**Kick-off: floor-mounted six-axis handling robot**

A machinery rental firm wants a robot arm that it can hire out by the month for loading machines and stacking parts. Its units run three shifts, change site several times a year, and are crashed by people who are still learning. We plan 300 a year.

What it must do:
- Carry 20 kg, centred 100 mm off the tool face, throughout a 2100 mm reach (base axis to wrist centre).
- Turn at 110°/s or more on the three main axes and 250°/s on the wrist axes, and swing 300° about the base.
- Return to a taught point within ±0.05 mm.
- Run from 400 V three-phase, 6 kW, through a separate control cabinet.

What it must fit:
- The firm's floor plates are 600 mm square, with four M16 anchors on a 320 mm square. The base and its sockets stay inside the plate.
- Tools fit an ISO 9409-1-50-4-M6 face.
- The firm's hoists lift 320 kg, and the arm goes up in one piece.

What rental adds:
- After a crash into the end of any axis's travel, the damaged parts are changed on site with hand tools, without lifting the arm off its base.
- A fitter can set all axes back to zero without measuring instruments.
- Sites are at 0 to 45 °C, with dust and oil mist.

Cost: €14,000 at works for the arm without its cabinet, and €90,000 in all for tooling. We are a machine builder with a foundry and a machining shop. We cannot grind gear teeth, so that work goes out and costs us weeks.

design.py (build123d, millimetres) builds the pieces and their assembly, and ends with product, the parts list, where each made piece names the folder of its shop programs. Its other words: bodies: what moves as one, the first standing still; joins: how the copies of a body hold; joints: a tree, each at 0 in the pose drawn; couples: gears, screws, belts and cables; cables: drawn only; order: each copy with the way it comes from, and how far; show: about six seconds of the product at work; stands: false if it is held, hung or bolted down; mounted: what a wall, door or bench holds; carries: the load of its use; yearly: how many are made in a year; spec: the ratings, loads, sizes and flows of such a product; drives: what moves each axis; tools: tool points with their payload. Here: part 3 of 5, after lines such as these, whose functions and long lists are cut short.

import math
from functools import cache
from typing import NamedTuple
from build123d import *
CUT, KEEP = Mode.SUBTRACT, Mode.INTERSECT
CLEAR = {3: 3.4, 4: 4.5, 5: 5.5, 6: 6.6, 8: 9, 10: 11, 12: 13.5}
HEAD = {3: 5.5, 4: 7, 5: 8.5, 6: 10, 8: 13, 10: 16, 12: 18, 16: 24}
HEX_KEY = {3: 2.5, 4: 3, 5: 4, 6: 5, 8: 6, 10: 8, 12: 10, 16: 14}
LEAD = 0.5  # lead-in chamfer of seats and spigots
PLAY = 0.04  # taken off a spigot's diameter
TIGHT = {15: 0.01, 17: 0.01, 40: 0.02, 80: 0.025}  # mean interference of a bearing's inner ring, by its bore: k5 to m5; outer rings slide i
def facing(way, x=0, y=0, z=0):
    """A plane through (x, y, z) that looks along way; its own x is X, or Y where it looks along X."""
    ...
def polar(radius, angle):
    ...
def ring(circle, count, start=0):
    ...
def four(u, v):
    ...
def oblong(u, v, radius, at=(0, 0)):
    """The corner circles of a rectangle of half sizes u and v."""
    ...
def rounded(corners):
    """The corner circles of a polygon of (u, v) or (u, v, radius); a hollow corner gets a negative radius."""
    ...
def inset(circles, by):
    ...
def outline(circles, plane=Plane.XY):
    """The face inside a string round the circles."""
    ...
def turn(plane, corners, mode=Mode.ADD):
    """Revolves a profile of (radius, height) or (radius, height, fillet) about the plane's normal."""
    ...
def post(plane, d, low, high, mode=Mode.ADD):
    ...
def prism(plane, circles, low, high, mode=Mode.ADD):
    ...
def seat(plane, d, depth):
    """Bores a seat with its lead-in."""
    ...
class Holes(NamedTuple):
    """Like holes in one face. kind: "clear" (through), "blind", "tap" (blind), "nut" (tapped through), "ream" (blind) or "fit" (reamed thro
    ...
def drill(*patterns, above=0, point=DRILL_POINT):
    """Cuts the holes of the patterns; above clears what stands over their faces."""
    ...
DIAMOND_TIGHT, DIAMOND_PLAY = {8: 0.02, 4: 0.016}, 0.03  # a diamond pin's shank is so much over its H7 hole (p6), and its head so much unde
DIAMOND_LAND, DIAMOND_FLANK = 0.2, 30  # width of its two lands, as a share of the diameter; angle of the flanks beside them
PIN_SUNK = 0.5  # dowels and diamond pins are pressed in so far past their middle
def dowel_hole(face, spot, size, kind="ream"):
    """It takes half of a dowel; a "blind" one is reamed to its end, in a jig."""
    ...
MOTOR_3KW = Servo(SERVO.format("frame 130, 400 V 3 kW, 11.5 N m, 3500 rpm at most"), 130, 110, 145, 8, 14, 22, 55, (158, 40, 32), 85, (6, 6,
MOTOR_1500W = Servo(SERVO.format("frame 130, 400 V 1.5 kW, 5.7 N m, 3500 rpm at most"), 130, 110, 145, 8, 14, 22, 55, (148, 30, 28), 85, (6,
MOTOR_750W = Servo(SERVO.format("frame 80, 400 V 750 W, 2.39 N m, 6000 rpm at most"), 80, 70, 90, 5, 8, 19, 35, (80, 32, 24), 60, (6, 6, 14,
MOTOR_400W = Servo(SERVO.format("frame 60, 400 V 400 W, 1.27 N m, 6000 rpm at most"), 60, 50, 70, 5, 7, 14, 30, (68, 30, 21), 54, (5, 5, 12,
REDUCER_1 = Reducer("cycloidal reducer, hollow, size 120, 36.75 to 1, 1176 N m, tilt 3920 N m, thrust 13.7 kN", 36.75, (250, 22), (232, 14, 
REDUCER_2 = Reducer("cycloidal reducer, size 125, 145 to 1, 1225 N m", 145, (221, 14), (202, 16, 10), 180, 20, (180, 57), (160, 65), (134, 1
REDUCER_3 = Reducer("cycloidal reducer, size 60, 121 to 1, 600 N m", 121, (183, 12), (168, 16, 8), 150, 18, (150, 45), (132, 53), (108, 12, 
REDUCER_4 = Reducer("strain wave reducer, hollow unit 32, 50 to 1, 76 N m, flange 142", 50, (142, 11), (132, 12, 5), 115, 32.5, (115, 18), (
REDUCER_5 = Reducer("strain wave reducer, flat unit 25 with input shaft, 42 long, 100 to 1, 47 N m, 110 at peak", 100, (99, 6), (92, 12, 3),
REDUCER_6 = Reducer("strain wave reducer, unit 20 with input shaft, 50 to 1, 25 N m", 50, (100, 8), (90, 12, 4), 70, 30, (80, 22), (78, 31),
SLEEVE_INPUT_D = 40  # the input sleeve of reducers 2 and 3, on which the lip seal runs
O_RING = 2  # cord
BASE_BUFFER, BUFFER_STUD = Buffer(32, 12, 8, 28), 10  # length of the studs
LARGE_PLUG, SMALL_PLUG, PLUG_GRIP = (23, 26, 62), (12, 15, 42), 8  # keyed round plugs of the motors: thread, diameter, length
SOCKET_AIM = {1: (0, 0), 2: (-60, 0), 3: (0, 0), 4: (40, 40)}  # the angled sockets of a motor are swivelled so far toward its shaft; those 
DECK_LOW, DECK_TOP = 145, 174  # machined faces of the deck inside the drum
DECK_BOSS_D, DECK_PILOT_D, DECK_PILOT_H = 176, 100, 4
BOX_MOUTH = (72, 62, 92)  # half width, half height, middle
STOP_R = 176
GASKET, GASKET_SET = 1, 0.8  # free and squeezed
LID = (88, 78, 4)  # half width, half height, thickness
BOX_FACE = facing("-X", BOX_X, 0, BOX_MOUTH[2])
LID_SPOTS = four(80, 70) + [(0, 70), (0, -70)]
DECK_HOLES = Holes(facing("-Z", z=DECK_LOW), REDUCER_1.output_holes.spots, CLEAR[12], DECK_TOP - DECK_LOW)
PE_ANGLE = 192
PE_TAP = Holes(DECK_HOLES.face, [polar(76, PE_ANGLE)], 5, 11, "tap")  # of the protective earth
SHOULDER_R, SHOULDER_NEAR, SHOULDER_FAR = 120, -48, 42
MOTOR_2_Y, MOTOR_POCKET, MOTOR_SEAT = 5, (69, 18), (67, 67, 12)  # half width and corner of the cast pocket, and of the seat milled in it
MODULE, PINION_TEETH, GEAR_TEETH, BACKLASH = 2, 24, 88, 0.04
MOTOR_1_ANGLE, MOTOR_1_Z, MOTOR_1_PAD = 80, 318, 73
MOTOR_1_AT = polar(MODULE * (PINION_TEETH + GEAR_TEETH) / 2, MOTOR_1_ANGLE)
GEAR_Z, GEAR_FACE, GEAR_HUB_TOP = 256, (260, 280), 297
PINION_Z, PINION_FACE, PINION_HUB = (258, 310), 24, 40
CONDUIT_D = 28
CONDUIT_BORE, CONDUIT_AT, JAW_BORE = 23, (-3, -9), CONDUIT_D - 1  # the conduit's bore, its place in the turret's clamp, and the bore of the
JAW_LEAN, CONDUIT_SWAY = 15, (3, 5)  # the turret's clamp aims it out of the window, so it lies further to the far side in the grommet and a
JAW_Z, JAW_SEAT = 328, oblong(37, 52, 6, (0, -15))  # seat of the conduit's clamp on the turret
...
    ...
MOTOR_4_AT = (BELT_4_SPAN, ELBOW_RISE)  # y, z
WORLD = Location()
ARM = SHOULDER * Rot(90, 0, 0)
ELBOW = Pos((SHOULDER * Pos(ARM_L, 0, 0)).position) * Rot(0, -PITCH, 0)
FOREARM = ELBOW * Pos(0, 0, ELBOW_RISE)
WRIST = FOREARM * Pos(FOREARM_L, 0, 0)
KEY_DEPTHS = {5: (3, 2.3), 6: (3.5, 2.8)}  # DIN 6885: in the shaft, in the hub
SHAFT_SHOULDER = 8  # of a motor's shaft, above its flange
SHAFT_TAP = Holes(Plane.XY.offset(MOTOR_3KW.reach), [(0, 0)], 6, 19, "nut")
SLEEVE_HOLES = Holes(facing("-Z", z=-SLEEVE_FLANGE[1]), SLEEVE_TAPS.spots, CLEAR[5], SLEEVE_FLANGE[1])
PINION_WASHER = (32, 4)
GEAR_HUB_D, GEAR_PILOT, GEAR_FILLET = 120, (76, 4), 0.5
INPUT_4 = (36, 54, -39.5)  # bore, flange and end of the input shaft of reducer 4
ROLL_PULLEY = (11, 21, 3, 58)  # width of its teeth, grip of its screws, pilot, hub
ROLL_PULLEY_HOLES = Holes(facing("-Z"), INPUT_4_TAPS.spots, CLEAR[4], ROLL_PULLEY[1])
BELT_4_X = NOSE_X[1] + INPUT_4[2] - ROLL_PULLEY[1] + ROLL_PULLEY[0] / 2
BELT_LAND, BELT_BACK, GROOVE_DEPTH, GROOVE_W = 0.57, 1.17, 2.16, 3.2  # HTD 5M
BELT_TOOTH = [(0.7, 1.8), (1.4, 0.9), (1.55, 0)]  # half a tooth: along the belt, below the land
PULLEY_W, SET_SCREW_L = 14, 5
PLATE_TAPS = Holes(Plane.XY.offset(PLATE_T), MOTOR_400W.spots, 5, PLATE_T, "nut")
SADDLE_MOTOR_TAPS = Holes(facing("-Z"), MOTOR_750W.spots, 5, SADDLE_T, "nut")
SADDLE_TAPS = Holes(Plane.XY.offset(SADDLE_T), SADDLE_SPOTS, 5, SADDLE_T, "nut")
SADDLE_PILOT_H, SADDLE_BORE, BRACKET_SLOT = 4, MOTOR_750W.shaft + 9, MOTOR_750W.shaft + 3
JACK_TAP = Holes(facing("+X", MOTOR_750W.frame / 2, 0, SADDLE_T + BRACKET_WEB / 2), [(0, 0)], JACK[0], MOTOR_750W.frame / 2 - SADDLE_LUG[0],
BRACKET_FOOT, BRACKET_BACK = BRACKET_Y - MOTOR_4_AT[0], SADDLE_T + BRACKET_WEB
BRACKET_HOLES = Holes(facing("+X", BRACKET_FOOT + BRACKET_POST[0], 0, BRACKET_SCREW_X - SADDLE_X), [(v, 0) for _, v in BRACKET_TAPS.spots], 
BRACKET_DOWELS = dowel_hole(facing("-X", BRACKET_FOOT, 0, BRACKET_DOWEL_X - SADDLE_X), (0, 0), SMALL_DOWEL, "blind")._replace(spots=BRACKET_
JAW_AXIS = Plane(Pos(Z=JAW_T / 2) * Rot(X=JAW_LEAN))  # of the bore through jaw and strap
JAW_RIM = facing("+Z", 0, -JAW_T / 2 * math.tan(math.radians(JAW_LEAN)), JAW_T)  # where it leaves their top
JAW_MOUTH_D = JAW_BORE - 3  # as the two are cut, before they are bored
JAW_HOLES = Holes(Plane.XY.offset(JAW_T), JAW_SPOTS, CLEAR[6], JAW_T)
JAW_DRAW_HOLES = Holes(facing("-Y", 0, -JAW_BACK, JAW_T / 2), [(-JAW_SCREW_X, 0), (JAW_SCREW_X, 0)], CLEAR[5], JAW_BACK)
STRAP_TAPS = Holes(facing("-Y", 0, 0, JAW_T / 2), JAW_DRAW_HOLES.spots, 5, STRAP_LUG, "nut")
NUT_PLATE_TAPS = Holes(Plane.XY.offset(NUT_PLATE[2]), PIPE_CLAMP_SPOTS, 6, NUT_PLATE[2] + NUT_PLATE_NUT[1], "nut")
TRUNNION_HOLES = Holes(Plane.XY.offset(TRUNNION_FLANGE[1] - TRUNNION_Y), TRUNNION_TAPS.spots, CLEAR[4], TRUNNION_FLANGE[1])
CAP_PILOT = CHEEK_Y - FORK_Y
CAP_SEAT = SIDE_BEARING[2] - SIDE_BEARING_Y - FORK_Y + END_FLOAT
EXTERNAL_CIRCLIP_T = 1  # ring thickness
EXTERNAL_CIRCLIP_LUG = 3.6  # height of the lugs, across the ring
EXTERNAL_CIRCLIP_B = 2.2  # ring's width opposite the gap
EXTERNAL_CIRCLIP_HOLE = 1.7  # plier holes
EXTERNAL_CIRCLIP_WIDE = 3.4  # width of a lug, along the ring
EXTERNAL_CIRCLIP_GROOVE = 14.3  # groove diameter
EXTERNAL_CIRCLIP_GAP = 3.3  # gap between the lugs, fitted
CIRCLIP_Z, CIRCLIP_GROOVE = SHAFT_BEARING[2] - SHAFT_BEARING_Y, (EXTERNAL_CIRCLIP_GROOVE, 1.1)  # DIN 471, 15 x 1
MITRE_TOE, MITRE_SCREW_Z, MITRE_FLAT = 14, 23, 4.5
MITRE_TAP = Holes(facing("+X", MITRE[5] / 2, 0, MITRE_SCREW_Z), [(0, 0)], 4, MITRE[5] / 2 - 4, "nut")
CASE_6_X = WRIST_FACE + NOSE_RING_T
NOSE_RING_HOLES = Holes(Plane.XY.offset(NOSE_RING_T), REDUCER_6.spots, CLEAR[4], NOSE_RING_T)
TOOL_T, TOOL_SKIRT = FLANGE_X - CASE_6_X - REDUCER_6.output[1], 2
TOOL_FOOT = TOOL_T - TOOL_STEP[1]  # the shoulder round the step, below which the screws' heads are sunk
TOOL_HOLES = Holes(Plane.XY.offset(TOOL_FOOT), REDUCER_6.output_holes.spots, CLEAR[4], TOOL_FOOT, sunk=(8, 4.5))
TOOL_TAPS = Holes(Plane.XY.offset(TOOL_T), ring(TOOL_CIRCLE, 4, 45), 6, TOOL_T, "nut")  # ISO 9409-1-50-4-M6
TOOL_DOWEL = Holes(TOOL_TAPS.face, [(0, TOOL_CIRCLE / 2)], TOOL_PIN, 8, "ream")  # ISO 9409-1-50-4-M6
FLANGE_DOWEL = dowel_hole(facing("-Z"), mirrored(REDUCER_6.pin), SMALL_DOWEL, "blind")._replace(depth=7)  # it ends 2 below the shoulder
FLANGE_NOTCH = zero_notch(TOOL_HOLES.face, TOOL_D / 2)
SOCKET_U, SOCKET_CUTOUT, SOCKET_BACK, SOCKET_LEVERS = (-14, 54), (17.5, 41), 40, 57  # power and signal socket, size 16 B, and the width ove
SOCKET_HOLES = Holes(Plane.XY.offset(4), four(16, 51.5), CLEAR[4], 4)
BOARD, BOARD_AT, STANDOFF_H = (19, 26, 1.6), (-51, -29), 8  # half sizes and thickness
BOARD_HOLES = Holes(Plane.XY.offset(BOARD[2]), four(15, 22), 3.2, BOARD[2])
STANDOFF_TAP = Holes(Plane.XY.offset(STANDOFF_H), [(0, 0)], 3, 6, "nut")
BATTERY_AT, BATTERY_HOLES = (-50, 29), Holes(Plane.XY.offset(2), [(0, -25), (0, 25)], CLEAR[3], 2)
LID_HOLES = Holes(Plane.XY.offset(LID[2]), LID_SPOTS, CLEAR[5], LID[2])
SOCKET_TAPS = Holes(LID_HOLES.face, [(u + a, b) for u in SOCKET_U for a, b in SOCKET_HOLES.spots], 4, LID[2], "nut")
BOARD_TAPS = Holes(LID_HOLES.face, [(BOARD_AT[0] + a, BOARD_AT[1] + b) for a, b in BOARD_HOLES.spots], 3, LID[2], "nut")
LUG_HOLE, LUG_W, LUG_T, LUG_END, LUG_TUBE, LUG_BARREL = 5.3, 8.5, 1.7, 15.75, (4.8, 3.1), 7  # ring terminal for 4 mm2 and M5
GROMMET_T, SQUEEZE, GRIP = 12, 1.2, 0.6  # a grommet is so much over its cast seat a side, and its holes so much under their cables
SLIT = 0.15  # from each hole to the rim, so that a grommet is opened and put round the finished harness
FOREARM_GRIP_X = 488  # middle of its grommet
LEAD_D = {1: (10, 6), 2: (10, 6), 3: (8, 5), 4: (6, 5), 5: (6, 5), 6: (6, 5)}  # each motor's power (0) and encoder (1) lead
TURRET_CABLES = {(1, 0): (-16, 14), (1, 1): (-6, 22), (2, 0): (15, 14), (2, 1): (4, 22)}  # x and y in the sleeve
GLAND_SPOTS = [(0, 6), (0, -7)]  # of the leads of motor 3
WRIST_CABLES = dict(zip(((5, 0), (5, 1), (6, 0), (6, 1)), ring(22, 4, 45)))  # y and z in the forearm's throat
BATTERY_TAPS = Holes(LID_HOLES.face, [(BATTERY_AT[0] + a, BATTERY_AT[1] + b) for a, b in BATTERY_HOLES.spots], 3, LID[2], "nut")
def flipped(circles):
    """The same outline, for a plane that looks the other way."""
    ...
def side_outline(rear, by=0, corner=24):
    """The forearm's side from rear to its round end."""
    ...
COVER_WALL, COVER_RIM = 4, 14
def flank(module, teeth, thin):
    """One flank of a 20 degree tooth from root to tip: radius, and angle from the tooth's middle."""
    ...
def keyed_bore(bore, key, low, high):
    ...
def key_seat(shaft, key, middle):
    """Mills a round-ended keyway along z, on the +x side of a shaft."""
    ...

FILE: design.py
def neck_profile():
    """The neck's outside, from its rear face to its front face."""
    face, outer = COLLAR_X[1], NOSE_D / 2
    return [(outer - LEAD, face), (outer, face + LEAD), (outer, NECK_RIM), (NECK_TUBE_D / 2, NECK_CONE, 12), (NECK_TUBE_D / 2, NECK_END - 14, 12), (NECK_END_D / 2, NECK_END - 4), (NECK_END_D / 2, NECK_END)]


def scallop_ends(angle):
    return [polar(SCALLOP_FLOOR + SCALLOP_R, angle + side * SCALLOP_SWEEP) for side in (-1, 1)]


def make_neck():
    rear = COLLAR_X[1]
    with BuildPart() as neck:
        turn(Plane.XY, [(0, rear), *neck_profile(), (0, NECK_END)])
        seat(facing("-Z", z=rear), NECK_BORE, NECK_FLOOR - rear)
        seat(facing("+Z", z=NECK_END), NECK_MOUTH, NECK_END - NECK_FLOOR)
        for angle in SCALLOPS:
            prism(Plane.XY, [(*end, SCALLOP_R) for end in scallop_ends(angle)], NECK_SEAT, NECK_CONE + 2, CUT)
        drill(NECK_HOLES, NECK_END_HOLES, NECK_DOWELS, NECK_COLLAR_DOWEL)
    return neck.part


def pulley_groove(teeth):
    """The centre of an HTD 5M groove's round floor, from the axis."""
    return pitch_r(teeth) - BELT_LAND - GROOVE_DEPTH + GROOVE_W / 2


def pulley_teeth(teeth, low, high):
    tip, floor = pitch_r(teeth) - BELT_LAND, pulley_groove(teeth)
    with BuildSketch(Plane.XY.offset(low)) as toothed:
        Circle(tip)
        with PolarLocations(floor + 2, teeth):
            SlotCenterToCenter(4, GROOVE_W, mode=CUT)
    extrude(toothed.sketch, high - low)


def make_roll_pulley():
    wide, grip, pilot, hub = ROLL_PULLEY
    with BuildPart() as pulley:
        pulley_teeth(PULLEY_4_TEETH, 0, wide)
        post(Plane.XY, hub, wide, grip + pilot)
        post(Plane.XY, INPUT_4[0] + 1, 0, grip, CUT)
        seat(facing("+Z", z=grip + pilot), INPUT_4[1], pilot)
        drill(ROLL_PULLEY_HOLES)
    return pulley.part


def make_trunnion():
    (wide, thick), (groove, start, width) = TRUNNION_FLANGE, TRUNNION_GROOVE
    low, face, shoulder, top = -MITRE_BEARING_Y, -TRUNNION_Y, -SIDE_BEARING_Y, CIRCLIP_Z
    pilot, track, journal = (TRUNNION_PILOT - PLAY) / 2, SIDE_SEAL[0] / 2, (SIDE_BEARING[0] + TIGHT[SIDE_BEARING[0]]) / 2
    with BuildPart() as trunnion:
        turn(Plane.XY, [(0, low), (pilot - LEAD, low), (pilot, low + LEAD), (pilot, face), (wide / 2, face), (wide / 2, face + thick), (track, face + thick), (track, shoulder - 1.5), (track - 0.8, shoulder), (journal, shoulder), (journal, top - LEAD), (journal - LEAD, top), (0, top)])
        turn(Plane.XY.offset(start), [(groove / 2, 0), (groove, 0), (groove, width), (groove / 2, width)], CUT)
        post(Plane.XY, TRUNNION_BORE, low, top, CUT)
        seat(facing("-Z", z=low), *MITRE_BEARING[1:])
        seat(facing("-Z", z=low + MITRE_BEARING[2]), SHAFT_SEAL[1], -SHAFT_SEAL_Y - low - MITRE_BEARING[2])
        seat(facing("+Z", z=top), SHAFT_BEARING[1], SHAFT_BEARING[2] + SHAFT_FLOAT)
        drill(TRUNNION_HOLES)
    return trunnion.part


def make_bearing_cap():
    wide, thick = REDUCER_5.flange
    pilot = (REDUCER_5.body - PLAY) / 2
    with BuildPart() as cap:
        turn(Plane.XY, [(0, -CAP_PILOT), (pilot - LEAD, -CAP_PILOT), (pilot, LEAD - CAP_PILOT), (pilot, 0), (wide / 2, 0), (wide / 2, thick), (0, thick)])
        post(Plane.XY, SIDE_BEARING[1] - 3, -CAP_PILOT, thick, CUT)
        seat(facing("-Z", z=-CAP_PILOT), SIDE_BEARING[1], CAP_SEAT)
        drill(REDUCER_5.case_holes)
    return cap.part


def bevel_shaft_profile():
    """Each bearing is pressed over no more than its own seat and the seal's track."""
    mitre, end = (MITRE[4] - PLAY / 2) / 2, (MOTOR_400W.shaft - PLAY / 2) / 2
    inner, outer = ((bore + TIGHT[bore]) / 2 for bore in (MITRE_BEARING[0], SHAFT_BEARING[0]))
    collar, step, top = -MITRE_BEARING_Y, MITRE_BEARING[2] - MITRE_BEARING_Y, BELT_Y + PULLEY_W / 2
    gear_end = [(mitre - LEAD, MITRE_TOE), (mitre, MITRE_TOE + LEAD), (mitre, MITRE[3]), (SHAFT_COLLAR_D / 2, MITRE[3]), (SHAFT_COLLAR_D / 2, collar)]
    return gear_end + [(inner, collar), (inner, step), (outer, step + 1), (outer, top - PULLEY_W - 1), (end, top - PULLEY_W), (end, top - LEAD), (end - LEAD, top)]


def make_bevel_shaft():
    groove, wide = CIRCLIP_GROOVE
    profile = bevel_shaft_profile()
    with BuildPart() as shaft:
        turn(Plane.XY, [(0, MITRE_TOE), *profile, (0, profile[-1][1])])
        turn(Plane.XY.offset(CIRCLIP_Z), [(groove / 2, 0), (groove, 0), (groove, wide), (groove / 2, wide)], CUT)
        key_seat(MOTOR_400W.shaft, MOTOR_400W.key, BELT_Y)
        prism(facing("+X", MITRE_FLAT, 0, MITRE_SCREW_Z), oblong(5, 3, 0), 0, 2, CUT)
    return shaft.part


def make_nose_ring():
    outer = WRIST_NOSE_D / 2
    with BuildPart() as nose_ring:
        turn(Plane.XY, [(0, 0), (outer, 0), (outer, NOSE_RING_T - LEAD), (outer - LEAD, NOSE_RING_T), (0, NOSE_RING_T)])
        seat(Plane.XY.offset(NOSE_RING_T), REDUCER_6.body + 0.2, NOSE_RING_T)
        drill(NOSE_RING_HOLES)
    return nose_ring.part


def make_tool_flange():
    outer, step, low = TOOL_D / 2, (TOOL_STEP[0] - PLAY) / 2, -TOOL_SKIRT
    with BuildPart() as flange:
        turn(Plane.XY, [(0, low), (outer - LEAD, low), (outer, low + LEAD), (outer, TOOL_FOOT - 1), (outer - 1, TOOL_FOOT), (step, TOOL_FOOT), (step, TOOL_T - 1), (step - 1, TOOL_T), (0, TOOL_T)])
        seat(facing("-Z", z=low), REDUCER_6.output[0], TOOL_SKIRT)
        seat(TOOL_TAPS.face, TOOL_PILOT, TOOL_T)
        drill(TOOL_HOLES, above=TOOL_STEP[1])  # relieves the step round the screws' heads
        drill(TOOL_TAPS, TOOL_DOWEL, FLANGE_DOWEL, FLANGE_NOTCH)
    return flange.part


# ---------------------------------------------------------------- plates, gaskets and the board


def plate(circles, thick, *cutouts):
    with BuildPart() as flat:
        prism(Plane.XY, circles, 0, thick)
        for cutout in cutouts:
            prism(Plane.XY, cutout, 0, thick, CUT)
    return flat.part


def slot(at, long, wide):
    """A slot along u, long between its centres."""
    return [(at[0] + way * long / 2, at[1], wide / 2) for way in (-1, 1)]


def belt_slot(at, wide):
    """It lets a motor slide along u, to take its belt and to tighten it."""
    return slot((at[0] + (TIGHTEN - SLACKEN) / 2, at[1]), SLACKEN + TIGHTEN, wide)


def plate_slots():
    return [belt_slot(at, CLEAR[5]) for at in PLATE_SPOTS]


def make_motor_plate():
    with BuildPart() as motor_plate:
        add(plate(PLATE, PLATE_T, *plate_slots()))
        post(Plane.XY, MOTOR_400W.pilot + 0.3, 0, PLATE_T, CUT)
        drill(PLATE_TAPS)
    return motor_plate.part


def saddle_outline():
    return oblong(MOTOR_750W.frame / 2, SADDLE_HALF - SADDLE_PLAY / 2, 3)


def saddle_lug():
    under, half, _ = SADDLE_LUG
    top = MOTOR_750W.frame / 2
    return oblong((top - under) / 2, half, 2, ((top + under) / 2, 0))


def make_motor_saddle():  # x runs along the belt, away from axis 4
    with BuildPart() as saddle:
        prism(Plane.XY, saddle_outline(), 0, SADDLE_T)
        prism(Plane.XY, saddle_lug(), SADDLE_T, SADDLE_T + SADDLE_LUG[2])
        seat(facing("-Z"), MOTOR_750W.pilot, SADDLE_PILOT_H)
        post(Plane.XY, SADDLE_BORE, 0, SADDLE_T, CUT)
        drill(JACK_TAP, SADDLE_MOTOR_TAPS, SADDLE_TAPS)
    return saddle.part


def bracket_outline():
    """The web, with a notch on whose floor the jack screw bears."""
    (high, wide), jack, notch = BRACKET_POST, MOTOR_750W.frame / 2 - JACK[1], SADDLE_LUG[1] + 4
    top, low, side = SADDLE_SPOTS[0][0] + TIGHTEN + 7, -SLACKEN - BRACKET_SLOT / 2 - 7, SADDLE_HALF + wide
    half = [(jack, notch, 3.5), (top, notch, 2), (top, SADDLE_HALF + 2, 4), (BRACKET_FOOT + high, SADDLE_HALF + 2, 3.5), (BRACKET_FOOT + high, side, 1), (BRACKET_FOOT, side, 1), (BRACKET_FOOT, SADDLE_HALF - 4, 3.5), (low, SADDLE_HALF - 4, 4)]
    return rounded(half + flipped(half))


def bracket_posts():
    high, wide = BRACKET_POST
    return [oblong(high / 2, wide / 2, 1, (BRACKET_FOOT + high / 2, side * (SADDLE_HALF + wide / 2))) for side in (-1, 1)]


def bracket_slots():
    return [belt_slot((0, 0), BRACKET_SLOT), *(belt_slot(at, CLEAR[5]) for at in SADDLE_SPOTS)]


def make_motor_bracket():
    with BuildPart() as bracket:
        prism(Plane.XY, bracket_outline(), SADDLE_T, BRACKET_BACK)
        for circles in bracket_posts():
            prism(Plane.XY, circles, -1, SADDLE_T)
        for circles in bracket_slots():
            prism(Plane.XY, circles, SADDLE_T, BRACKET_BACK, CUT)
        drill(BRACKET_HOLES, BRACKET_DOWELS)
    return bracket.part


def jaw_mouth(side):
    """The face of the fixed jaw (-1) or of the strap (1), with its half of the conduit's hole."""
    r, v = JAW_MOUTH_D / 2, side
    return [(-side * (JAW_HALF - 1), v, 1), (-side * (r + 1.1), v, 1), (0, 0, -r), (side * (r + 1.1), v, 1), (side * (JAW_HALF - 1), v, 1)]


def jaw_outline():
    half, end = JAW_TAIL
    back = [(-JAW_HALF + 1, 1 - JAW_BACK, 1), (-half - 5, -JAW_BACK - 5, -5), (3 - half, 3 - end, 3)]
    return jaw_mouth(-1) + back + [(-u, v, r) for u, v, r in back[::-1]]


def strap_outline():
    r, lug = JAW_BORE / 2 + STRAP_T, STRAP_LUG
    back = [(JAW_HALF - 1, lug - 1, 1), (r, lug + 3, -3)]
    return jaw_mouth(1) + back + [(0, 0, r)] + [(-u, v, r) for u, v, r in back[::-1]]


def make_turret_clamp():  # the conduit's fixed jaw
    r = JAW_BORE / 2
    with BuildPart() as jaw:
        prism(Plane.XY, jaw_outline(), 0, JAW_T)
        post(JAW_AXIS, JAW_BORE, -JAW_T, JAW_T, CUT)
        turn(JAW_RIM, [(0, 0), (r + JAW_EDGE, 0), (r - 0.2, -JAW_EDGE - 0.2), (0, -JAW_EDGE - 0.2)], CUT)  # the conduit bends over this edge
        drill(JAW_HOLES, JAW_DRAW_HOLES)
    return jaw.part


def make_clamp_strap():
    with BuildPart() as strap:
        prism(Plane.XY, strap_outline(), 0, JAW_T)
        post(JAW_AXIS, JAW_BORE, -JAW_T, JAW_T, CUT)
        drill(STRAP_TAPS)
    return strap.part


def disc_holes(which, thick):
    """The screw holes on the inner (0) or the outer (1) rim of the drive disc."""
    taps = DISC_TAPS[which]
    return Holes(Plane.XY.offset(thick), taps.spots, CLEAR[taps.d], thick)


def disc_ring(bore, outside, thick, *rims):
    with BuildPart() as flat:
        add(flat_ring(bore, outside, thick))
        drill(*(disc_holes(which, thick) for which in rims))
    return flat.part


def make_drive_disc():
    return disc_ring(DISC_RINGS[0][0], DISC_RINGS[1][1], DISC_T, 0, 1)


def make_inner_disc_ring():
    return disc_ring(*DISC_RINGS[0], DISC_RING_T, 0)


def make_outer_disc_ring():
    return disc_ring(*DISC_RINGS[1], DISC_RING_T, 1)

def make_box_lid():
    with BuildPart() as lid:
        add(plate(oblong(*LID[:2], 6), LID[2], *(oblong(*SOCKET_CUTOUT, 2, (u, 0)) for u in SOCKET_U)))
        drill(LID_HOLES, SOCKET_TAPS, BOARD_TAPS, BATTERY_TAPS)
    return lid.part


def make_pinion_washer():
    with BuildPart() as washer:
        post(Plane.XY, PINION_WASHER[0], 0, PINION_WASHER[1])
        post(Plane.XY, CLEAR[6], 0, PINION_WASHER[1], CUT)
    return washer.part


GASKETS = {  # outline, opening, screws, their holes
    "lid": (oblong(*LID[:2], 6), oblong(*BOX_MOUTH[:2], 12), LID_SPOTS, CLEAR[5]),
    "elbow": (flipped(TUB), inset(flipped(TUB), TUB_RIM), TUB_SPOTS, CLEAR[4]),
    "side": (side_outline(COVER_X + 1, 0.5), side_outline(COVER_X + 1, COVER_RIM - 1, 30), COVER_SPOTS, CLEAR[4]),
}


def gasket(name):
    outer, opening, spots, hole = GASKETS[name]
    with BuildPart() as rubber:
        add(plate(outer, GASKET, opening))
        drill(Holes(Plane.XY.offset(GASKET), spots, hole, GASKET))
    return rubber.part


def make_lid_gasket():
    return gasket("lid")


def make_elbow_gasket():
    return gasket("elbow")


def make_side_gasket():
    return gasket("side")


GROMMETS = {  # its seat, and the cables that it grips
    "turret": (TURRET_GROMMET_D, [(CONDUIT_AT[0], CONDUIT_AT[1] + CONDUIT_SWAY[0], CONDUIT_D), *((*at, LEAD_D[axis][which]) for (axis, which), at in TURRET_CABLES.items())]),
    "forearm": (NECK_THROAT, [(*at, LEAD_D[axis][which]) for (axis, which), at in WRIST_CABLES.items()]),
}


def grommet_cuts(name):
    """A grommet's outline, its holes and the slits that run outward from them, as they are cut."""
    seat_d, gripped = GROMMETS[name]
    r = seat_d / 2 + SQUEEZE
    slits = [(polar(r + 1, math.degrees(math.atan2(v, u))), (u, v)) for u, v, _ in gripped]
    return [(0, 0, r)], [(u, v, d - GRIP) for u, v, d in gripped], slits


def grommet(name):
    outer, holes, slits = grommet_cuts(name)
    with BuildPart() as rubber:
        post(Plane.XY, 2 * outer[0][2], 0, GROMMET_T)
        drill(*(Holes(Plane.XY.offset(GROMMET_T), [(u, v)], d, GROMMET_T) for u, v, d in holes))
        for ends in slits:
            prism(Plane.XY, [(*end, SLIT / 2) for end in ends], 0, GROMMET_T, CUT)
    return rubber.part


def make_turret_grommet():
    return grommet("turret")


def make_forearm_grommet():
    return grommet("forearm")


def make_battery_board():
    with BuildPart() as board:
        prism(Plane.XY, oblong(*BOARD[:2], 2), 0, BOARD[2])
        drill(BOARD_HOLES)
    return board.part


# ---------------------------------------------------------------- bought pieces, drawn to their catalogue sizes


def ring_groove(plane, bore):
    """A face groove for an O-ring of that bore."""
    middle = (bore + O_RING) / 2
    turn(plane, [(middle - 1.35, 0), (middle + 1.35, 0), (middle + 1.35, -0.75 * O_RING), (middle - 1.35, -0.75 * O_RING)], CUT)


def plug_size(axis, which):
    """Of a motor's power (0) or encoder (1) plug."""
    return LARGE_PLUG if which == 0 and MOTORS[axis][0].frame > 100 else SMALL_PLUG


def socket_foot(axis, which):
    """Both sockets stand on the motor's +y side."""
    motor = MOTORS[axis][0]
    z = motor.frame / 7 - motor.lengths[0] if which == 0 else motor.lengths[2] / 2 - sum(motor.lengths)
    return facing("+Y", y=(motor.frame, motor.tail)[which] / 2, z=z)


def socket_mouth(axis, which):
    foot, r = socket_foot(axis, which), plug_size(axis, which)[1] / 2
    if axis not in SOCKET_AIM:
        return foot.offset(PLUG_GRIP + 4)
    across, up = polar(1, SOCKET_AIM[axis][which])
    return Plane(foot.offset(r + 2).origin, x_dir=(0, 1, 0), z_dir=(across, 0, up)).offset(r + PLUG_GRIP + 2)


def motor_socket(axis, which):
    thread, d, _ = plug_size(axis, which)
    post(socket_foot(axis, which), d, -3, d + 2 if axis in SOCKET_AIM else 2)
    post(socket_mouth(axis, which), thread, -PLUG_GRIP - 2 - (d / 2 if axis in SOCKET_AIM else 0), 0)


def motor_plug(size):
    """Its nut screws on to the socket, whose mouth lies on z = 0."""
    thread, d, long = size
    end = long - PLUG_GRIP
    with BuildPart() as plug:
        turn(Plane.XY, [(0, 0), (thread / 2, 0), (thread / 2, -PLUG_GRIP), (d / 2, -PLUG_GRIP), (d / 2, 6), (d / 2 - 1, 7), (d / 2 - 1, end - 8), (d / 2 - 3, end), (0, end)])
    return plug.part


def motor_stator(axis):
    motor = MOTORS[axis][0]
    half, long, notch = motor.frame / 2, motor.lengths[0], motor.spots[0][0] - HEAD[motor.screw] / 2 - 1
    with BuildPart() as stator:
        prism(Plane.XY, oblong(half, half, motor.frame / 16), -long, 0)
        for at in four(notch + half / 2, notch + half / 2):  # ways for the screws
            prism(Plane.XY, oblong(half / 2, half / 2, HEAD[motor.screw] / 2, at), -long, -motor.flange, CUT)
        turn(Plane.XY, [(0, 0), (motor.pilot / 2, 0), (motor.pilot / 2, motor.frame / 26 - LEAD), (motor.pilot / 2 - LEAD, motor.frame / 26), (0, motor.frame / 26)])
        motor_socket(axis, 0)
        post(Plane.XY, motor.frame / 2 + 1, 10 - long, -motor.flange - 4, CUT)
        post(Plane.XY, motor.shaft + 6.2, -long, 10, CUT)
        drill(Holes(Plane.XY, motor.spots, CLEAR[motor.screw], motor.flange))
        if motor.frame > 100:
            ring_groove(Plane.XY, motor.pilot + 3)
    return stator.part


def motor_rotor(motor):
    long, brake, _ = motor.lengths
    with BuildPart() as rotor:
        turn(Plane.XY, [(0, 0), (motor.shaft / 2, 0), (motor.shaft / 2, motor.reach - LEAD), (motor.shaft / 2 - LEAD, motor.reach), (0, motor.reach)])
        post(Plane.XY, motor.shaft + 6, -long - brake + 4, SHAFT_SHOULDER)
        post(Plane.XY, motor.frame / 2, 10.2 - long, -motor.flange - 4.2)  # magnets
        post(Plane.XY, motor.tail - 17, -long - brake / 2 - 2, -long - brake / 2 + 2)  # brake disc
        post(Plane.XY, 8, -long - brake - 10, -long)
        key_seat(motor.shaft, motor.key, motor.key[3])
        if motor is MOTOR_3KW:
            drill(SHAFT_TAP)
    return rotor.part


def motor_brake(motor):
    long, brake, _ = motor.lengths
    with BuildPart() as case:
        prism(Plane.XY, motor.tail_outline, -long - brake, -long)
        post(Plane.XY, motor.shaft + 7, -long - brake + 3, -long, CUT)
        post(Plane.XY, motor.tail - 16, -long - brake / 2 - 2.3, -long - brake / 2 + 2.3, CUT)
        post(Plane.XY, 8.6, -long - brake, -long, CUT)
    return case.part


def motor_encoder(axis):
    motor = MOTORS[axis][0]
    top = -sum(motor.lengths[:2])
    with BuildPart() as case:
        prism(Plane.XY, motor.tail_outline, top - motor.lengths[2], top)
        chamfer(case.faces().sort_by(Axis.Z)[0].edges(), 2)
        motor_socket(axis, 1)
        post(Plane.XY, 8.6, top - 11, top, CUT)
    return case.part


def race_d(reducer):
    """The diameter on which a reducer's output runs in its case."""
    return min(reducer.output[0], reducer.front[0] - 12, reducer.body - 12)


def reducer_case(reducer):
    (wide, thick), (front, high), pilot = reducer.flange, reducer.front, reducer.body / 2
    with BuildPart() as case:
        turn(Plane.XY, [(0, -reducer.back), (pilot - 1, -reducer.back), (pilot, 1 - reducer.back), (pilot, 0), (0, 0)])
        post(Plane.XY, wide, 0, thick)
        if high > thick:
            turn(Plane.XY, [(0, thick), (front / 2, thick), (front / 2, high - 1), (front / 2 - 1, high), (0, high)])
        low, top = (6 - reducer.back, high) if reducer.output[1] > 0 else (-reducer.back, -2)
        post(Plane.XY, race_d(reducer) + 0.9, low, top, CUT)
        post(Plane.XY, reducer.bore + 0.9, -reducer.back, high, CUT)
        drill(reducer.case_holes)
        if reducer.body > 100:
            ring_groove(facing("-Z"), reducer.body + 3)
        if reducer.way:
            drill(Holes(facing("-Z", z=-reducer.back), ring(2 * math.hypot(*reducer.way), 6), 12, 6))
        if reducer is REDUCER_6:
            groove, deep, width = CASE_6_GROOVE
            turn(Plane.XY.offset(-deep), [(groove / 2, 0), (groove, 0), (groove, width), (groove / 2, width)], CUT)
    return case.part


def reducer_output(reducer):
    (wide, face), holes = reducer.output, reducer.output_holes
    with BuildPart() as output:
        if face > 0:
            post(Plane.XY, race_d(reducer), 6.3 - reducer.back, face - 1)
            turn(Plane.XY, [(0, reducer.front[1] + 0.5), (wide / 2, reducer.front[1] + 0.5), (wide / 2, face - LEAD), (wide / 2 - LEAD, face), (0, face)])
        else:
            turn(Plane.XY, [(0, face), (wide / 2 - LEAD, face), (wide / 2, face + LEAD), (wide / 2, -2.3), (0, -2.3)])
        if reducer is REDUCER_1:
            post(Plane.XY, DECK_PILOT_D, face, face + DECK_PILOT_H - 1)
        if reducer in (REDUCER_2, REDUCER_3):
            post(Plane.XY, reducer.bore + 10.9, -reducer.back, 12.15 - reducer.back, CUT)
        hollow = reducer in (REDUCER_1, REDUCER_4)
        post(Plane.XY, reducer.bore + 0.9, -reducer.back if face > 0 else face + 14, face + 5 if hollow else face - 12 if face > 0 else 0, CUT)
        drill(holes, dowel_hole(holes.face, reducer.pin, reducer.dowel))
        if reducer.way:
            post(Plane.XY, 2 * math.hypot(*reducer.way) + 12, -reducer.back, 9 - reducer.back, CUT)
            drill(Holes(holes.face, [reducer.way], 8, face + reducer.back))
        if reducer.body > 120 or reducer is REDUCER_5:
            ring_groove(holes.face, OUTPUT_5_RING if reducer is REDUCER_5 else reducer.ring_bore)
    return output.part


def hollow_input(reducer, bore, flange, low, taps):
    """The hollow input of reducer 1 or 4, whose flange takes a gear or a pulley."""
    with BuildPart() as shaft:
        post(Plane.XY, reducer.bore, low, reducer.output[1] - 2)
        post(Plane.XY, flange, low, -reducer.back - 0.5)
        if reducer is REDUCER_1:
            post(Plane.XY, GEAR_PILOT[0], low - GEAR_PILOT[1] + 1, low)
        post(Plane.XY, bore, low - 10, reducer.output[1], CUT)
        drill(taps)
    return shaft.part


def sleeve_input(reducer, gap):
    """The input gear of reducer 2 or 3, whose sleeve takes the shaft of a motor that stands gap behind the seat."""
    mouth = SHAFT_SHOULDER + 1 - gap
    with BuildPart() as shaft:
        turn(Plane.XY, [(0, mouth), (SLEEVE_INPUT_D / 2 - 1, mouth), (SLEEVE_INPUT_D / 2, mouth + 2), (SLEEVE_INPUT_D / 2, reducer.output[1] - 13), (0, reducer.output[1] - 13)])
        post(Plane.XY, reducer.bore + 10, 6.15 - reducer.back, 12 - reducer.back)  # its bearing
        keyed_bore(MOTOR_3KW.shaft, MOTOR_3KW.key, mouth, MOTOR_3KW.reach + 2 - gap)
    return shaft.part


def make_bend_input():
    top = BELT_Y + PULLEY_W / 2 - CHEEK_Y
    with BuildPart() as shaft:
        post(Plane.XY, REDUCER_5.bore, REDUCER_5.output[1] + 14.5, top - PULLEY_W)
        post(Plane.XY, MOTOR_400W.shaft, 0, top)
        key_seat(MOTOR_400W.shaft, MOTOR_400W.key, BELT_Y - CHEEK_Y)
    return shaft.part


def make_flange_input():
    with BuildPart() as shaft:
        post(Plane.XY, REDUCER_6.bore, MITRE[3] - CASE_6_X, REDUCER_6.output[1] - 12.5)
        post(Plane.XY, MITRE[4], MITRE_TOE - CASE_6_X, 0)
        prism(facing("+X", MITRE_FLAT, 0, MITRE_SCREW_Z - CASE_6_X), oblong(5, 3, 0), 0, 2, CUT)
    return shaft.part


def make_mitre_gear():
    """Its apex lies at the origin and a tooth gap on +x."""
    module, teeth, face, back, bore, hub = MITRE
    cone = module * teeth / math.sqrt(2)
    heel = Plane((module * teeth / 2, 0, module * teeth / 2), x_dir=(1, 0, -1), z_dir=(1, 0, 1))
    virtual = teeth * math.sqrt(2)
    side = [polar(r, 180 / virtual - math.degrees(a)) for r, a in flank(module, virtual, 0.12)]
    side = [(u - cone, v) for u, v in side] + [(2 * module, side[-1][1] + 0.3)]
    gap = [heel.from_local_coords(p) for p in side + [(u, -v) for u, v in side[::-1]]]
    cutter = Solid.make_loft([Wire.make_polygon([p * share for p in gap]) for share in (0.6, 1.02)], ruled=True)
    tip, root = (heel.from_local_coords((u, 0)) for u in (module, -2 * module))
    toe = 1 - face / cone
    with BuildPart() as gear:
        turn(Plane.XY, [(0, root.Z * toe), (root.X * toe, root.Z * toe), (tip.X * toe, tip.Z * toe), (tip.X, tip.Z), (root.X, root.Z), (hub / 2, root.Z), (hub / 2, back), (0, back)])
        with PolarLocations(0, teeth):
            add(cutter, mode=CUT)
        post(Plane.XY, bore, 0, back, CUT)
        drill(MITRE_TAP)
    return gear.part


def pulley_tap(teeth, motor):
    """Its set screw sits in the sixth groove from the keyway."""
    return Holes(Plane(Rot(Z=6 * 360 / teeth) * facing("+X", pitch_r(teeth)).location), [(0, 0)], 4, pitch_r(teeth) - motor.shaft / 2 + 0.5, "nut")


def timing_pulley(teeth, motor):
    """Two flanges; the keyway and a groove lie on +x."""
    with BuildPart() as pulley:
        pulley_teeth(teeth, 1 - PULLEY_W / 2, PULLEY_W / 2 - 1)
        for low in (-PULLEY_W / 2, PULLEY_W / 2 - 1):
            post(Plane.XY, 2 * pitch_r(teeth) + 4, low, low + 1)
        keyed_bore(motor.shaft, motor.key, -PULLEY_W, PULLEY_W)
        drill(pulley_tap(teeth, motor))
    return pulley.part


class Belt(NamedTuple):
    """An endless HTD 5M belt; its first pulley stands at the origin and its second on +x."""

    first: int
    second: int
    teeth: int

    @property
    def span(self):
        return belt_span(*self)

    @property
    def slant(self):
        return math.asin((pitch_r(self.first) - pitch_r(self.second)) / self.span)

    def point(self, along, out):
        """The point that lies so far clockwise from the top of the first pulley, and out from the pitch line."""
        r1, r2, a = pitch_r(self.first), pitch_r(self.second), self.slant
        run, wrap = self.span * math.cos(a), r2 * (math.pi - 2 * a)
        if along < run:
            return (r1 + out) * math.sin(a) + along * math.cos(a), (r1 + out) * math.cos(a) - along * math.sin(a)
        if along < run + wrap:
            t = math.pi / 2 - a - (along - run) / r2
            return self.span + (r2 + out) * math.cos(t), (r2 + out) * math.sin(t)
        along -= run + wrap
        if along < run:
            return self.span + (r2 + out) * math.sin(a) - along * math.cos(a), -(r2 + out) * math.cos(a) - along * math.sin(a)
        t = a - math.pi / 2 - (along - run) / r1
        return (r1 + out) * math.cos(t), (r1 + out) * math.sin(t)

    def wheel(self, which):
        """Where a pulley stands, turned so that its grooves take the belt's teeth."""
        run = self.span * math.cos(self.slant)
        along = (math.ceil(run / BELT_PITCH) + 0.5 if which else self.teeth - 0.5) * BELT_PITCH
        x, y = self.point(along, 0)
        return Pos(which * self.span) * Rot(Z=math.degrees(math.atan2(y, x - which * self.span)))


def timing_belt(belt):
    tooth = [(-u, h) for u, h in BELT_TOOTH[::-1]] + BELT_TOOTH
    inside = [belt.point((k + 0.5) * BELT_PITCH + u, -BELT_LAND - h) for k in range(belt.teeth) for u, h in tooth]
    back = outline([(0, 0, pitch_r(belt.first) + BELT_BACK), (belt.span, 0, pitch_r(belt.second) + BELT_BACK)])
    with BuildPart() as loop:
        extrude(Face(back.outer_wire(), [Wire.make_polygon(inside)]), BELT_W / 2, both=True)
    return loop.part


def parallel_key(key):
    with BuildPart() as bar:
        prism(Plane.XY, slot((0, 0), key[2] - key[0], key[0]), 0, key[1])
    return bar.part


def bearing_ring(size, outer):
    """One ring of a ball bearing; the outer one is drawn with the balls, which run in the inner one's track."""
    bore, wide, thick = size
    split, edge = bore / 2 + 0.15 * (wide - bore), 0.6 if bore > 50 else 0.3
    track = [(split, 0.3 * thick), (split - 0.12 * thick, 0.5 * thick, 0.25 * thick), (split, 0.7 * thick)]
    with BuildPart() as race:
        if outer:
            turn(Plane.XY, [(wide / 2 - edge, 0), (wide / 2, edge), (wide / 2, thick - edge), (wide / 2 - edge, thick), (wide / 2 - split + bore / 2, thick), (split + 0.05, thick - 0.4), *((r + 0.05, *rest) for r, *rest in track[::-1]), (split + 0.05, 0.4), (wide / 2 - split + bore / 2, 0)])
        else:
            turn(Plane.XY, [(bore / 2, edge), (bore / 2 + edge, 0), (split, 0), *track, (split, thick), (bore / 2 + edge, thick), (bore / 2, thick - edge)])
    return race.part


def roller_ring(outer):
    """One ring of the crossed roller bearing; the inner one is drawn with the rollers."""
    (bore, wide, thick), pitch, track = ROLL_BEARING, ROLL_PITCH / 2, ROLLER / math.sqrt(2)
    low, middle, high, edge = thick / 2 - track, thick / 2, thick / 2 + track, 0.8
    with BuildPart() as race:
        if outer:
            split = pitch + 0.25
            turn(Plane.XY, [(split, 0), (wide / 2 - edge, 0), (wide / 2, edge), (wide / 2, thick - edge), (wide / 2 - edge, thick), (split, thick), (split, high), (split + track, middle), (split, low)])
        else:
            split = pitch - 0.25
            turn(Plane.XY, [(bore / 2, edge), (bore / 2 + edge, 0), (split, 0), (split, low), (pitch, low), (pitch + track, middle), (pitch, high), (split, high), (split, thick), (bore / 2 + edge, thick), (bore / 2, thick - edge)])
    return race.part


def lip_seal(size):
    """Its air side lies on z = 0."""
    r, outer, thick = size[0] / 2, size[1] / 2, size[2]
    wall = min(1, (outer - r) / 7)
    with BuildPart() as seal:
        turn(Plane.XY, [(r + 1.5 * wall, 0), (outer - 0.7 * wall, 0), (outer, 0.7 * wall), (outer, thick), (outer - 2.5 * wall, thick), (outer - 2.5 * wall, 2 * wall), (r + 2.5 * wall, 2 * wall), (r + 2.5 * wall, thick - wall / 2), (r + 1.5 * wall, thick - wall / 2), (r, thick - 2 * wall)])
    return seal.part


def o_ring(bore):
    with BuildPart() as cord:
        Torus((bore + O_RING) / 2, O_RING / 2)
    return cord.part


def make_external_circlip_ring():
    inner = EXTERNAL_CIRCLIP_GROOVE / 2  # it sits on the groove's floor
    across = EXTERNAL_CIRCLIP_GAP / 2 + EXTERNAL_CIRCLIP_WIDE / 2  # from the middle to a plier hole
    with BuildPart() as ring:
        with BuildSketch() as flat:
            with Locations((0, 0.2 * EXTERNAL_CIRCLIP_B)):
                Circle(inner + 0.8 * EXTERNAL_CIRCLIP_B)  # off centre: the ring thins towards its lugs
            with Locations((-across, -0.6 * inner), (across, -0.6 * inner)):
                Rectangle(EXTERNAL_CIRCLIP_WIDE, inner + EXTERNAL_CIRCLIP_LUG, align=(Align.CENTER, Align.MAX))
            Circle(inner + EXTERNAL_CIRCLIP_LUG, mode=Mode.INTERSECT)
            Circle(inner, mode=Mode.SUBTRACT)
            Rectangle(EXTERNAL_CIRCLIP_GAP, inner + 2 * EXTERNAL_CIRCLIP_LUG, align=(Align.CENTER, Align.MAX), mode=Mode.SUBTRACT)
            fillet(flat.vertices(), 0.15 * EXTERNAL_CIRCLIP_B)
            down = math.sqrt((inner + EXTERNAL_CIRCLIP_LUG - EXTERNAL_CIRCLIP_HOLE) ** 2 - across**2)
            with Locations((-across, -down), (across, -down)):
                Circle(EXTERNAL_CIRCLIP_HOLE / 2, mode=Mode.SUBTRACT)  # for the pliers
        extrude(amount=EXTERNAL_CIRCLIP_T)
    return ring.part


def hexagon(plane, flats, low, high, mode=Mode.ADD):
    prism(plane, [(*at, 0) for at in ring(flats / math.cos(math.pi / 6), 6)], low, high, mode)


@cache
def cap_screw(d, length):
    with BuildPart() as screw:
        turn(Plane.XY, [(0, -length), (0.4 * d, -length), (d / 2, 0.1 * d - length), (d / 2, 0), (HEAD[d] / 2, 0), (HEAD[d] / 2, 0.9 * d), (HEAD[d] / 2 - 0.1 * d, d), (0, d)])
        hexagon(Plane.XY, HEX_KEY[d], 0.45 * d, d, CUT)
    return screw.part


def grub_screw(d, length):
    with BuildPart() as screw:
        turn(Plane.XY, [(0, -length), (d / 2 - 0.5, -length), (d / 2, 0.5 - length), (d / 2, 0), (0, 0)])
        hexagon(Plane.XY, d / 2, -0.4 * length, 0, CUT)
    return screw.part


def dowel(size):
    with BuildPart() as pin:
        Cylinder(size[0] / 2, size[1], align=(Align.CENTER, Align.CENTER, Align.MIN))
        chamfer(pin.edges().filter_by(GeomType.CIRCLE), size[0] / 10)
    return pin.part


def diamond_pin(size):
    """Its head bears on two lands, at +y and -y, and leaves its hole free along x."""
    d, long = size
    shank, head, lead, shoulder = (d + DIAMOND_TIGHT[d]) / 2, (d - DIAMOND_PLAY) / 2, d / 10, long / 2 + PIN_SUNK
    land = DIAMOND_LAND * d / 2
    waist = land + head * math.tan(math.radians(DIAMOND_FLANK))
    with BuildPart() as pin:
        turn(Plane.XY, [(0, 0), (shank - lead, 0), (shank, lead), (shank, shoulder), (head, shoulder), (head, long - lead), (head - lead, long), (0, long)])
        for side in (-1, 1):
            prism(Plane.XY, rounded([(side * x, y) for x, y in ((land, head), (waist, 0), (land, -head), (d, -head), (d, head))]), shoulder, long, CUT)
    return pin.part


def screw_plug(d, collar, thread, key=0):
    """With a hexagon socket, or slotted if it has no key."""
    with BuildPart() as plug:
        turn(Plane.XY, [(0, -thread), (d / 2, -thread), (d / 2, 0), (collar / 2, 0), (collar / 2, 2.5), (collar / 2 - 0.5, 3), (0, 3)])
        if key:
            hexagon(Plane.XY, key, -2, 3, CUT)
        else:
            prism(Plane.XY, oblong(1.5, collar / 3, 1), 0.5, 3, CUT)
    return plug.part


def flat_ring(bore, outside, thick):
    with BuildPart() as washer:
        post(Plane.XY, outside, 0, thick)
        post(Plane.XY, bore, 0, thick, CUT)
    return washer.part


def make_ring_terminal():
    barrel = facing("+X", LUG_END, 0, LUG_TUBE[0] / 2)
    with BuildPart() as lug:
        prism(Plane.XY, [(0, 0, LUG_W / 2), (LUG_END - LUG_BARREL, 0, LUG_TUBE[0] / 3)], 0, LUG_T)
        post(barrel, LUG_TUBE[0] - 0.1, -LUG_BARREL, 0)
        post(barrel, LUG_TUBE[1], 2 - LUG_BARREL, 0, CUT)
        post(Plane.XY, LUG_HOLE, 0, LUG_T, CUT)
    return lug.part


def buffer(size):
    r, shank = size.d / 2, size.thread / 2
    with BuildPart() as pad:
        turn(Plane.XY, [(0, -BUFFER_STUD), (shank, -BUFFER_STUD), (shank, 0), (r - LEAD, 0), (r - LEAD, 2), (r, 2 + LEAD), (r, size.high, 2), (0, size.high)])
    return pad.part


def make_clamp_half():
    """One half of a pipe clamp, which is screwed shut on the conduit; that runs along x."""
    wide, long, high = PIPE_CLAMP
    with BuildPart() as half:
        prism(Plane.XY, oblong(wide / 2, long / 2, 3), 0, high / 2)
        post(facing("+X", z=high / 2), JAW_BORE, -wide / 2, wide / 2, CUT)
        drill(Holes(facing("-Z"), PIPE_CLAMP_SPOTS, CLEAR[6], high / 2, sunk=(NUT_PLATE_NUT[0] + 0.1, NUT_PLATE_NUT[1] + 0.5)))
    return half.part


def make_nut_plate():
    wide, long, thick = NUT_PLATE
    with BuildPart() as nut_plate:
        prism(Plane.XY, oblong(wide / 2, long / 2, 3), 0, thick)
        for spot in PIPE_CLAMP_SPOTS:
            post(facing("-Z", *spot), NUT_PLATE_NUT[0], 0, NUT_PLATE_NUT[1])
        drill(NUT_PLATE_TAPS)
    return nut_plate.part


def gland_body(holes, high):
    post(Plane.XY, holes.d, -10, 0)
    hexagon(Plane.XY, holes.d + 4, 0, 5)
    turn(Plane.XY, [(0, 5), (holes.d / 2 + 1, 5), (holes.d / 2 + 1, high), (0, high)])


def make_cable_gland():
    """It comes in two halves, and closes round the leads of motor 3."""
    with BuildPart() as gland:
        gland_body(MOTOR_3_OUTLET, 20)
        for which, at in enumerate(GLAND_SPOTS):
            post(facing("+Z", *at), LEAD_D[3][which] + 0.2, -10, 20, CUT)
    return gland.part


def make_conduit_fitting():
    """It swivels on its thread; its sleeve grips the conduit and looks along x."""
    neck, hinge_line = Plane.XY.offset(FITTING_NECK), Axis((FITTING_R, 0, FITTING_NECK), (0, 1, 0))
    sleeve = facing("+X", FITTING_R, 0, FITTING_NECK + FITTING_R)
    with BuildPart() as fitting:
        gland_body(CONDUIT_INLET, FITTING_NECK)
        revolve(Face(Wire.make_circle(CONDUIT_INLET.d / 2 + 1, neck)), hinge_line, 90)
        post(sleeve, FITTING_SLEEVE[0], 0, FITTING_SLEEVE[1])
        post(Plane.XY, FITTING_BORE, -10, FITTING_NECK, CUT)
        revolve(Face(Wire.make_circle(FITTING_BORE / 2, neck)), hinge_line, 90, mode=CUT)
        post(sleeve, FITTING_BORE, 0, 3, CUT)
        post(sleeve, CONDUIT_D + 0.5, 3, FITTING_SLEEVE[1], CUT)
    return fitting.part


def make_socket():
    """A rectangular panel socket of size 16 B with its insert, its two locking levers, and the clamp frame behind it that grips the cables."""
    with BuildPart() as socket:
        prism(Plane.XY, oblong(21.5, 56.5, 4), 0, SOCKET_HOLES.depth)
        prism(Plane.XY, oblong(21.5, 46.5, 4), 0, 26)
        prism(Plane.XY, oblong(SOCKET_CUTOUT[0] - 0.7, SOCKET_CUTOUT[1] - 2, 2), -SOCKET_BACK, 0)
        for side in (-1, 1):
            post(facing("+X", 0, side * 30, 14), 7, -SOCKET_LEVERS / 2 + 1, SOCKET_LEVERS / 2 - 1)
            post(facing("+X", 0, side * 62, 22), 7, -SOCKET_LEVERS / 2 + 1, SOCKET_LEVERS / 2 - 1)
            for low in (-SOCKET_LEVERS / 2, SOCKET_LEVERS / 2 - 4):
                prism(facing("+X"), [(side * 30, 14, 6), (side * 62, 22, 4)], low, low + 4)
        prism(Plane.XY, oblong(18, 42, 2), 16, 26, CUT)
        drill(SOCKET_HOLES)
        with Locations((0, 0, 16)), GridLocations(7, 7.5, 4, 10):
            Hole(1.3, 8)
    return socket.part


def make_battery():
    with BuildPart() as pack:
        prism(Plane.XY, oblong(17, 29, 3), 0, BATTERY_HOLES.depth)
        prism(facing("-Y", z=9), slot((0, 0), 15, 16), -21, 21)
        drill(BATTERY_HOLES)
    return pack.part


def make_standoff():
    with BuildPart() as pillar:
        hexagon(Plane.XY, 5.5, 0, STANDOFF_H)
        post(Plane.XY, 3, -LID[2], 0)
        drill(STANDOFF_TAP)
    return pillar.part


# ---------------------------------------------------------------- where the pieces stand

FLIP = Rot(X=180)
ALONG = FOREARM * facing("+X").location  # z along axis 4
NEAR_SIDE = WRIST * facing("-Y").location  # z along axis 5, toward the near cheek
NOSE = WRIST * facing("+X").location  # z along axis 6
REDUCERS = {
    1: (REDUCER_1, TURRET_FLOOR.location),
    2: (REDUCER_2, SHOULDER_FACE.location),
    3: (REDUCER_3, ELBOW * ELBOW_FACE.location),
    4: (REDUCER_4, ELBOW * NOSE_FACE.location),
    5: (REDUCER_5, FOREARM * CHEEK_TAPS[0].face.location),
    6: (REDUCER_6, NOSE * Pos(Z=CASE_6_X)),
}
SEAT = {axis: place for axis, (_, place) in REDUCERS.items()}
MOTOR_GAP = {2: MOTOR_2_Y - SHOULDER_NEAR, 3: MOTOR_3_Y - ELBOW_NEAR}
SADDLE = ELBOW * facing("+X", SADDLE_X, *MOTOR_4_AT).location
PLATES = {axis: FOREARM * taps.face.location for axis, taps in zip((5, 6), LEDGE_TAPS)}
BELTS = {4: Belt(PULLEY_4_TEETH, MOTOR_4_TEETH, BELT_TEETH[4]), **{axis: Belt(WRIST_TEETH, WRIST_TEETH, BELT_TEETH[axis]) for axis in (5, 6)}}
BELT_AT = {4: ALONG * Pos(Z=BELT_4_X), **{axis: WRIST * facing(way, y=side * BELT_Y).location * Rot(Z=180) for axis, (way, side) in WRIST_SIDES.items()}}
DRIVEN = {axis: BELT_AT[axis] * belt.wheel(0) for axis, belt in BELTS.items()}
DRIVING = {axis: BELT_AT[axis] * belt.wheel(1) for axis, belt in BELTS.items()}

MOTORS = {  # each motor, turned so that its sockets face its cables
    1: (MOTOR_3KW, MOTOR_1_FACE.location * FLIP * Rot(Z=180)),
    2: (MOTOR_3KW, SEAT[2] * Pos(Z=-MOTOR_GAP[2]) * Rot(Z=180)),
    3: (MOTOR_1500W, SEAT[3] * Pos(Z=-MOTOR_GAP[3]) * Rot(Z=90)),
    4: (MOTOR_750W, SADDLE * Rot(Z=-90)),
    5: (MOTOR_400W, PLATES[5] * Rot(Z=90)),
    6: (MOTOR_400W, PLATES[6] * Rot(Z=90)),
}
PINION = Pos(*MOTOR_1_AT, PINION_Z[0]) * Rot(Z=MOTOR_1_ANGLE + 180 / PINION_TEETH)
GEAR = Pos(Z=GEAR_Z) * Rot(Z=MOTOR_1_ANGLE)
ROTORS = {  # each rotor, turned so that its key lies in the keyway of what it drives
    1: PINION * Pos(Z=MOTOR_1_Z - PINION_Z[0]) * FLIP,
    **{axis: SEAT[axis] * Pos(Z=-MOTOR_GAP[axis]) for axis in (2, 3)},
    4: DRIVING[4] * Pos(Z=SADDLE_X - BELT_4_X),
    **{axis: DRIVING[axis] * Pos(Z=LEDGE_Y - BELT_Y) for axis in (5, 6)},
}
INPUT_1_AT = SEAT[1] * Rot(Z=-MOTOR_1_ANGLE)
INPUT_4_AT = DRIVEN[4] * Pos(Z=NOSE_X[1] - BELT_4_X)
ROLL_PULLEY_AT = DRIVEN[4] * Pos(Z=-ROLL_PULLEY[0] / 2)
BEVEL_SHAFT = DRIVEN[6] * Pos(Z=-BELT_Y)
SHAFT_TURN = math.degrees(math.atan2(*tuple(Plane(NEAR_SIDE.inverse() * BEVEL_SHAFT).x_dir)[1::-1]))
MITRE_TURN = Rot(Z=180 + 180 / MITRE[1] - SHAFT_TURN)
MITRES = [BEVEL_SHAFT, NOSE * MITRE_TURN]
TOOL = SEAT[6] * Pos(Z=REDUCER_6.output[1])
CAP = FOREARM * CHEEK_TAPS[1].face.location
SLEEVE = Pos(Z=DECK_LOW)
CLAMP = ALONG * Pos(Z=CLAMP_X)
ROLL_BEARING_AT = ALONG * Pos(Z=ROLL_BEARING_X)
DISC = ALONG * Pos(Z=DISC_X)
DISC_RING_AT = DISC * Pos(Z=DISC_T)
STOP_PIN = Pos(STOP_R, 0, 0)
FITTING = ELBOW * CONDUIT_INLET.places()[0] * Rot(Z=FITTING_TURN)
GLAND = ELBOW * MOTOR_3_OUTLET.places()[0]
SADDLE_WASHERS = [SADDLE * place for place in SADDLE_TAPS.places(BRACKET_WEB)]
LID_AT = BOX_FACE.location * Pos(Z=GASKET_SET)
SQUEEZED = Pos(Z=(GASKET_SET - GASKET) / 2)
TUB_AT = ELBOW * TUB_TAPS.face.location
SIDES = [FOREARM * facing(way).location for way, _ in WRIST_SIDES.values()]
SOCKETS = [LID_AT * Pos(u, 0, LID[2]) for u in SOCKET_U]
BOARD_PLACE = LID_AT * Pos(*BOARD_AT, -STANDOFF_H) * FLIP
BATTERY = LID_AT * Pos(*BATTERY_AT) * FLIP
PE_LUG = PE_TAP.places()[0] * Rot(Z=PE_ANGLE)
TURRET_GRIP = Pos(Z=JAW_Z - GROMMET_T)
JAWS = JAW_TAPS.face.location
PIPE_CLAMPS = [ARM * Pos(x, 0, z) for x, z in PIPE_CLAMP_PADS]
PIPE_CLAMP_TOPS = [place * Pos(Z=PIPE_CLAMP[2]) for place in PIPE_CLAMPS]
FOREARM_GRIP = ALONG * Pos(Z=FOREARM_GRIP_X - GROMMET_T / 2)


def at(frame, *patterns):
    return [frame * place for holes in patterns for place in holes.places()]


def dowel_at(frame, holes, size):
    """Each pin's x lies on the line from the middle of the face, where the pilot is or the other pin lies opposite."""
    return [place * Pos(Z=-size[1] / 2 - PIN_SUNK) * Rot(Z=math.degrees(math.atan2(v, u))) for place, (u, v) in zip(at(frame, holes), holes.spots)]


def key_at(frame, motor, middle):
    return frame * facing("+X", motor.shaft / 2 - KEY_DEPTHS[motor.key[0]][0], 0, middle).location * Rot(Z=90)


def set_screw_at(frame, tap, tip):
    """tip: from the axis to what the screw bears on."""
    return frame * tap.places(tip + SET_SCREW_L - math.hypot(tap.face.origin.X, tap.face.origin.Y))[0]


def motor_screws(axis):
    motor, place = MOTORS[axis]
    return at(place, Holes(facing("-Z", z=-motor.flange), motor.spots, motor.screw, motor.flange))


def case_screws(axis):
    return at(SEAT[axis], REDUCERS[axis][0].case_holes)


SCREWS = {  # thread, length, body, places
    "Deck screw": (12, 50, "base", at(WORLD, DECK_HOLES)),
    "Sleeve screw": (5, 14, "base", at(SLEEVE, SLEEVE_HOLES)),
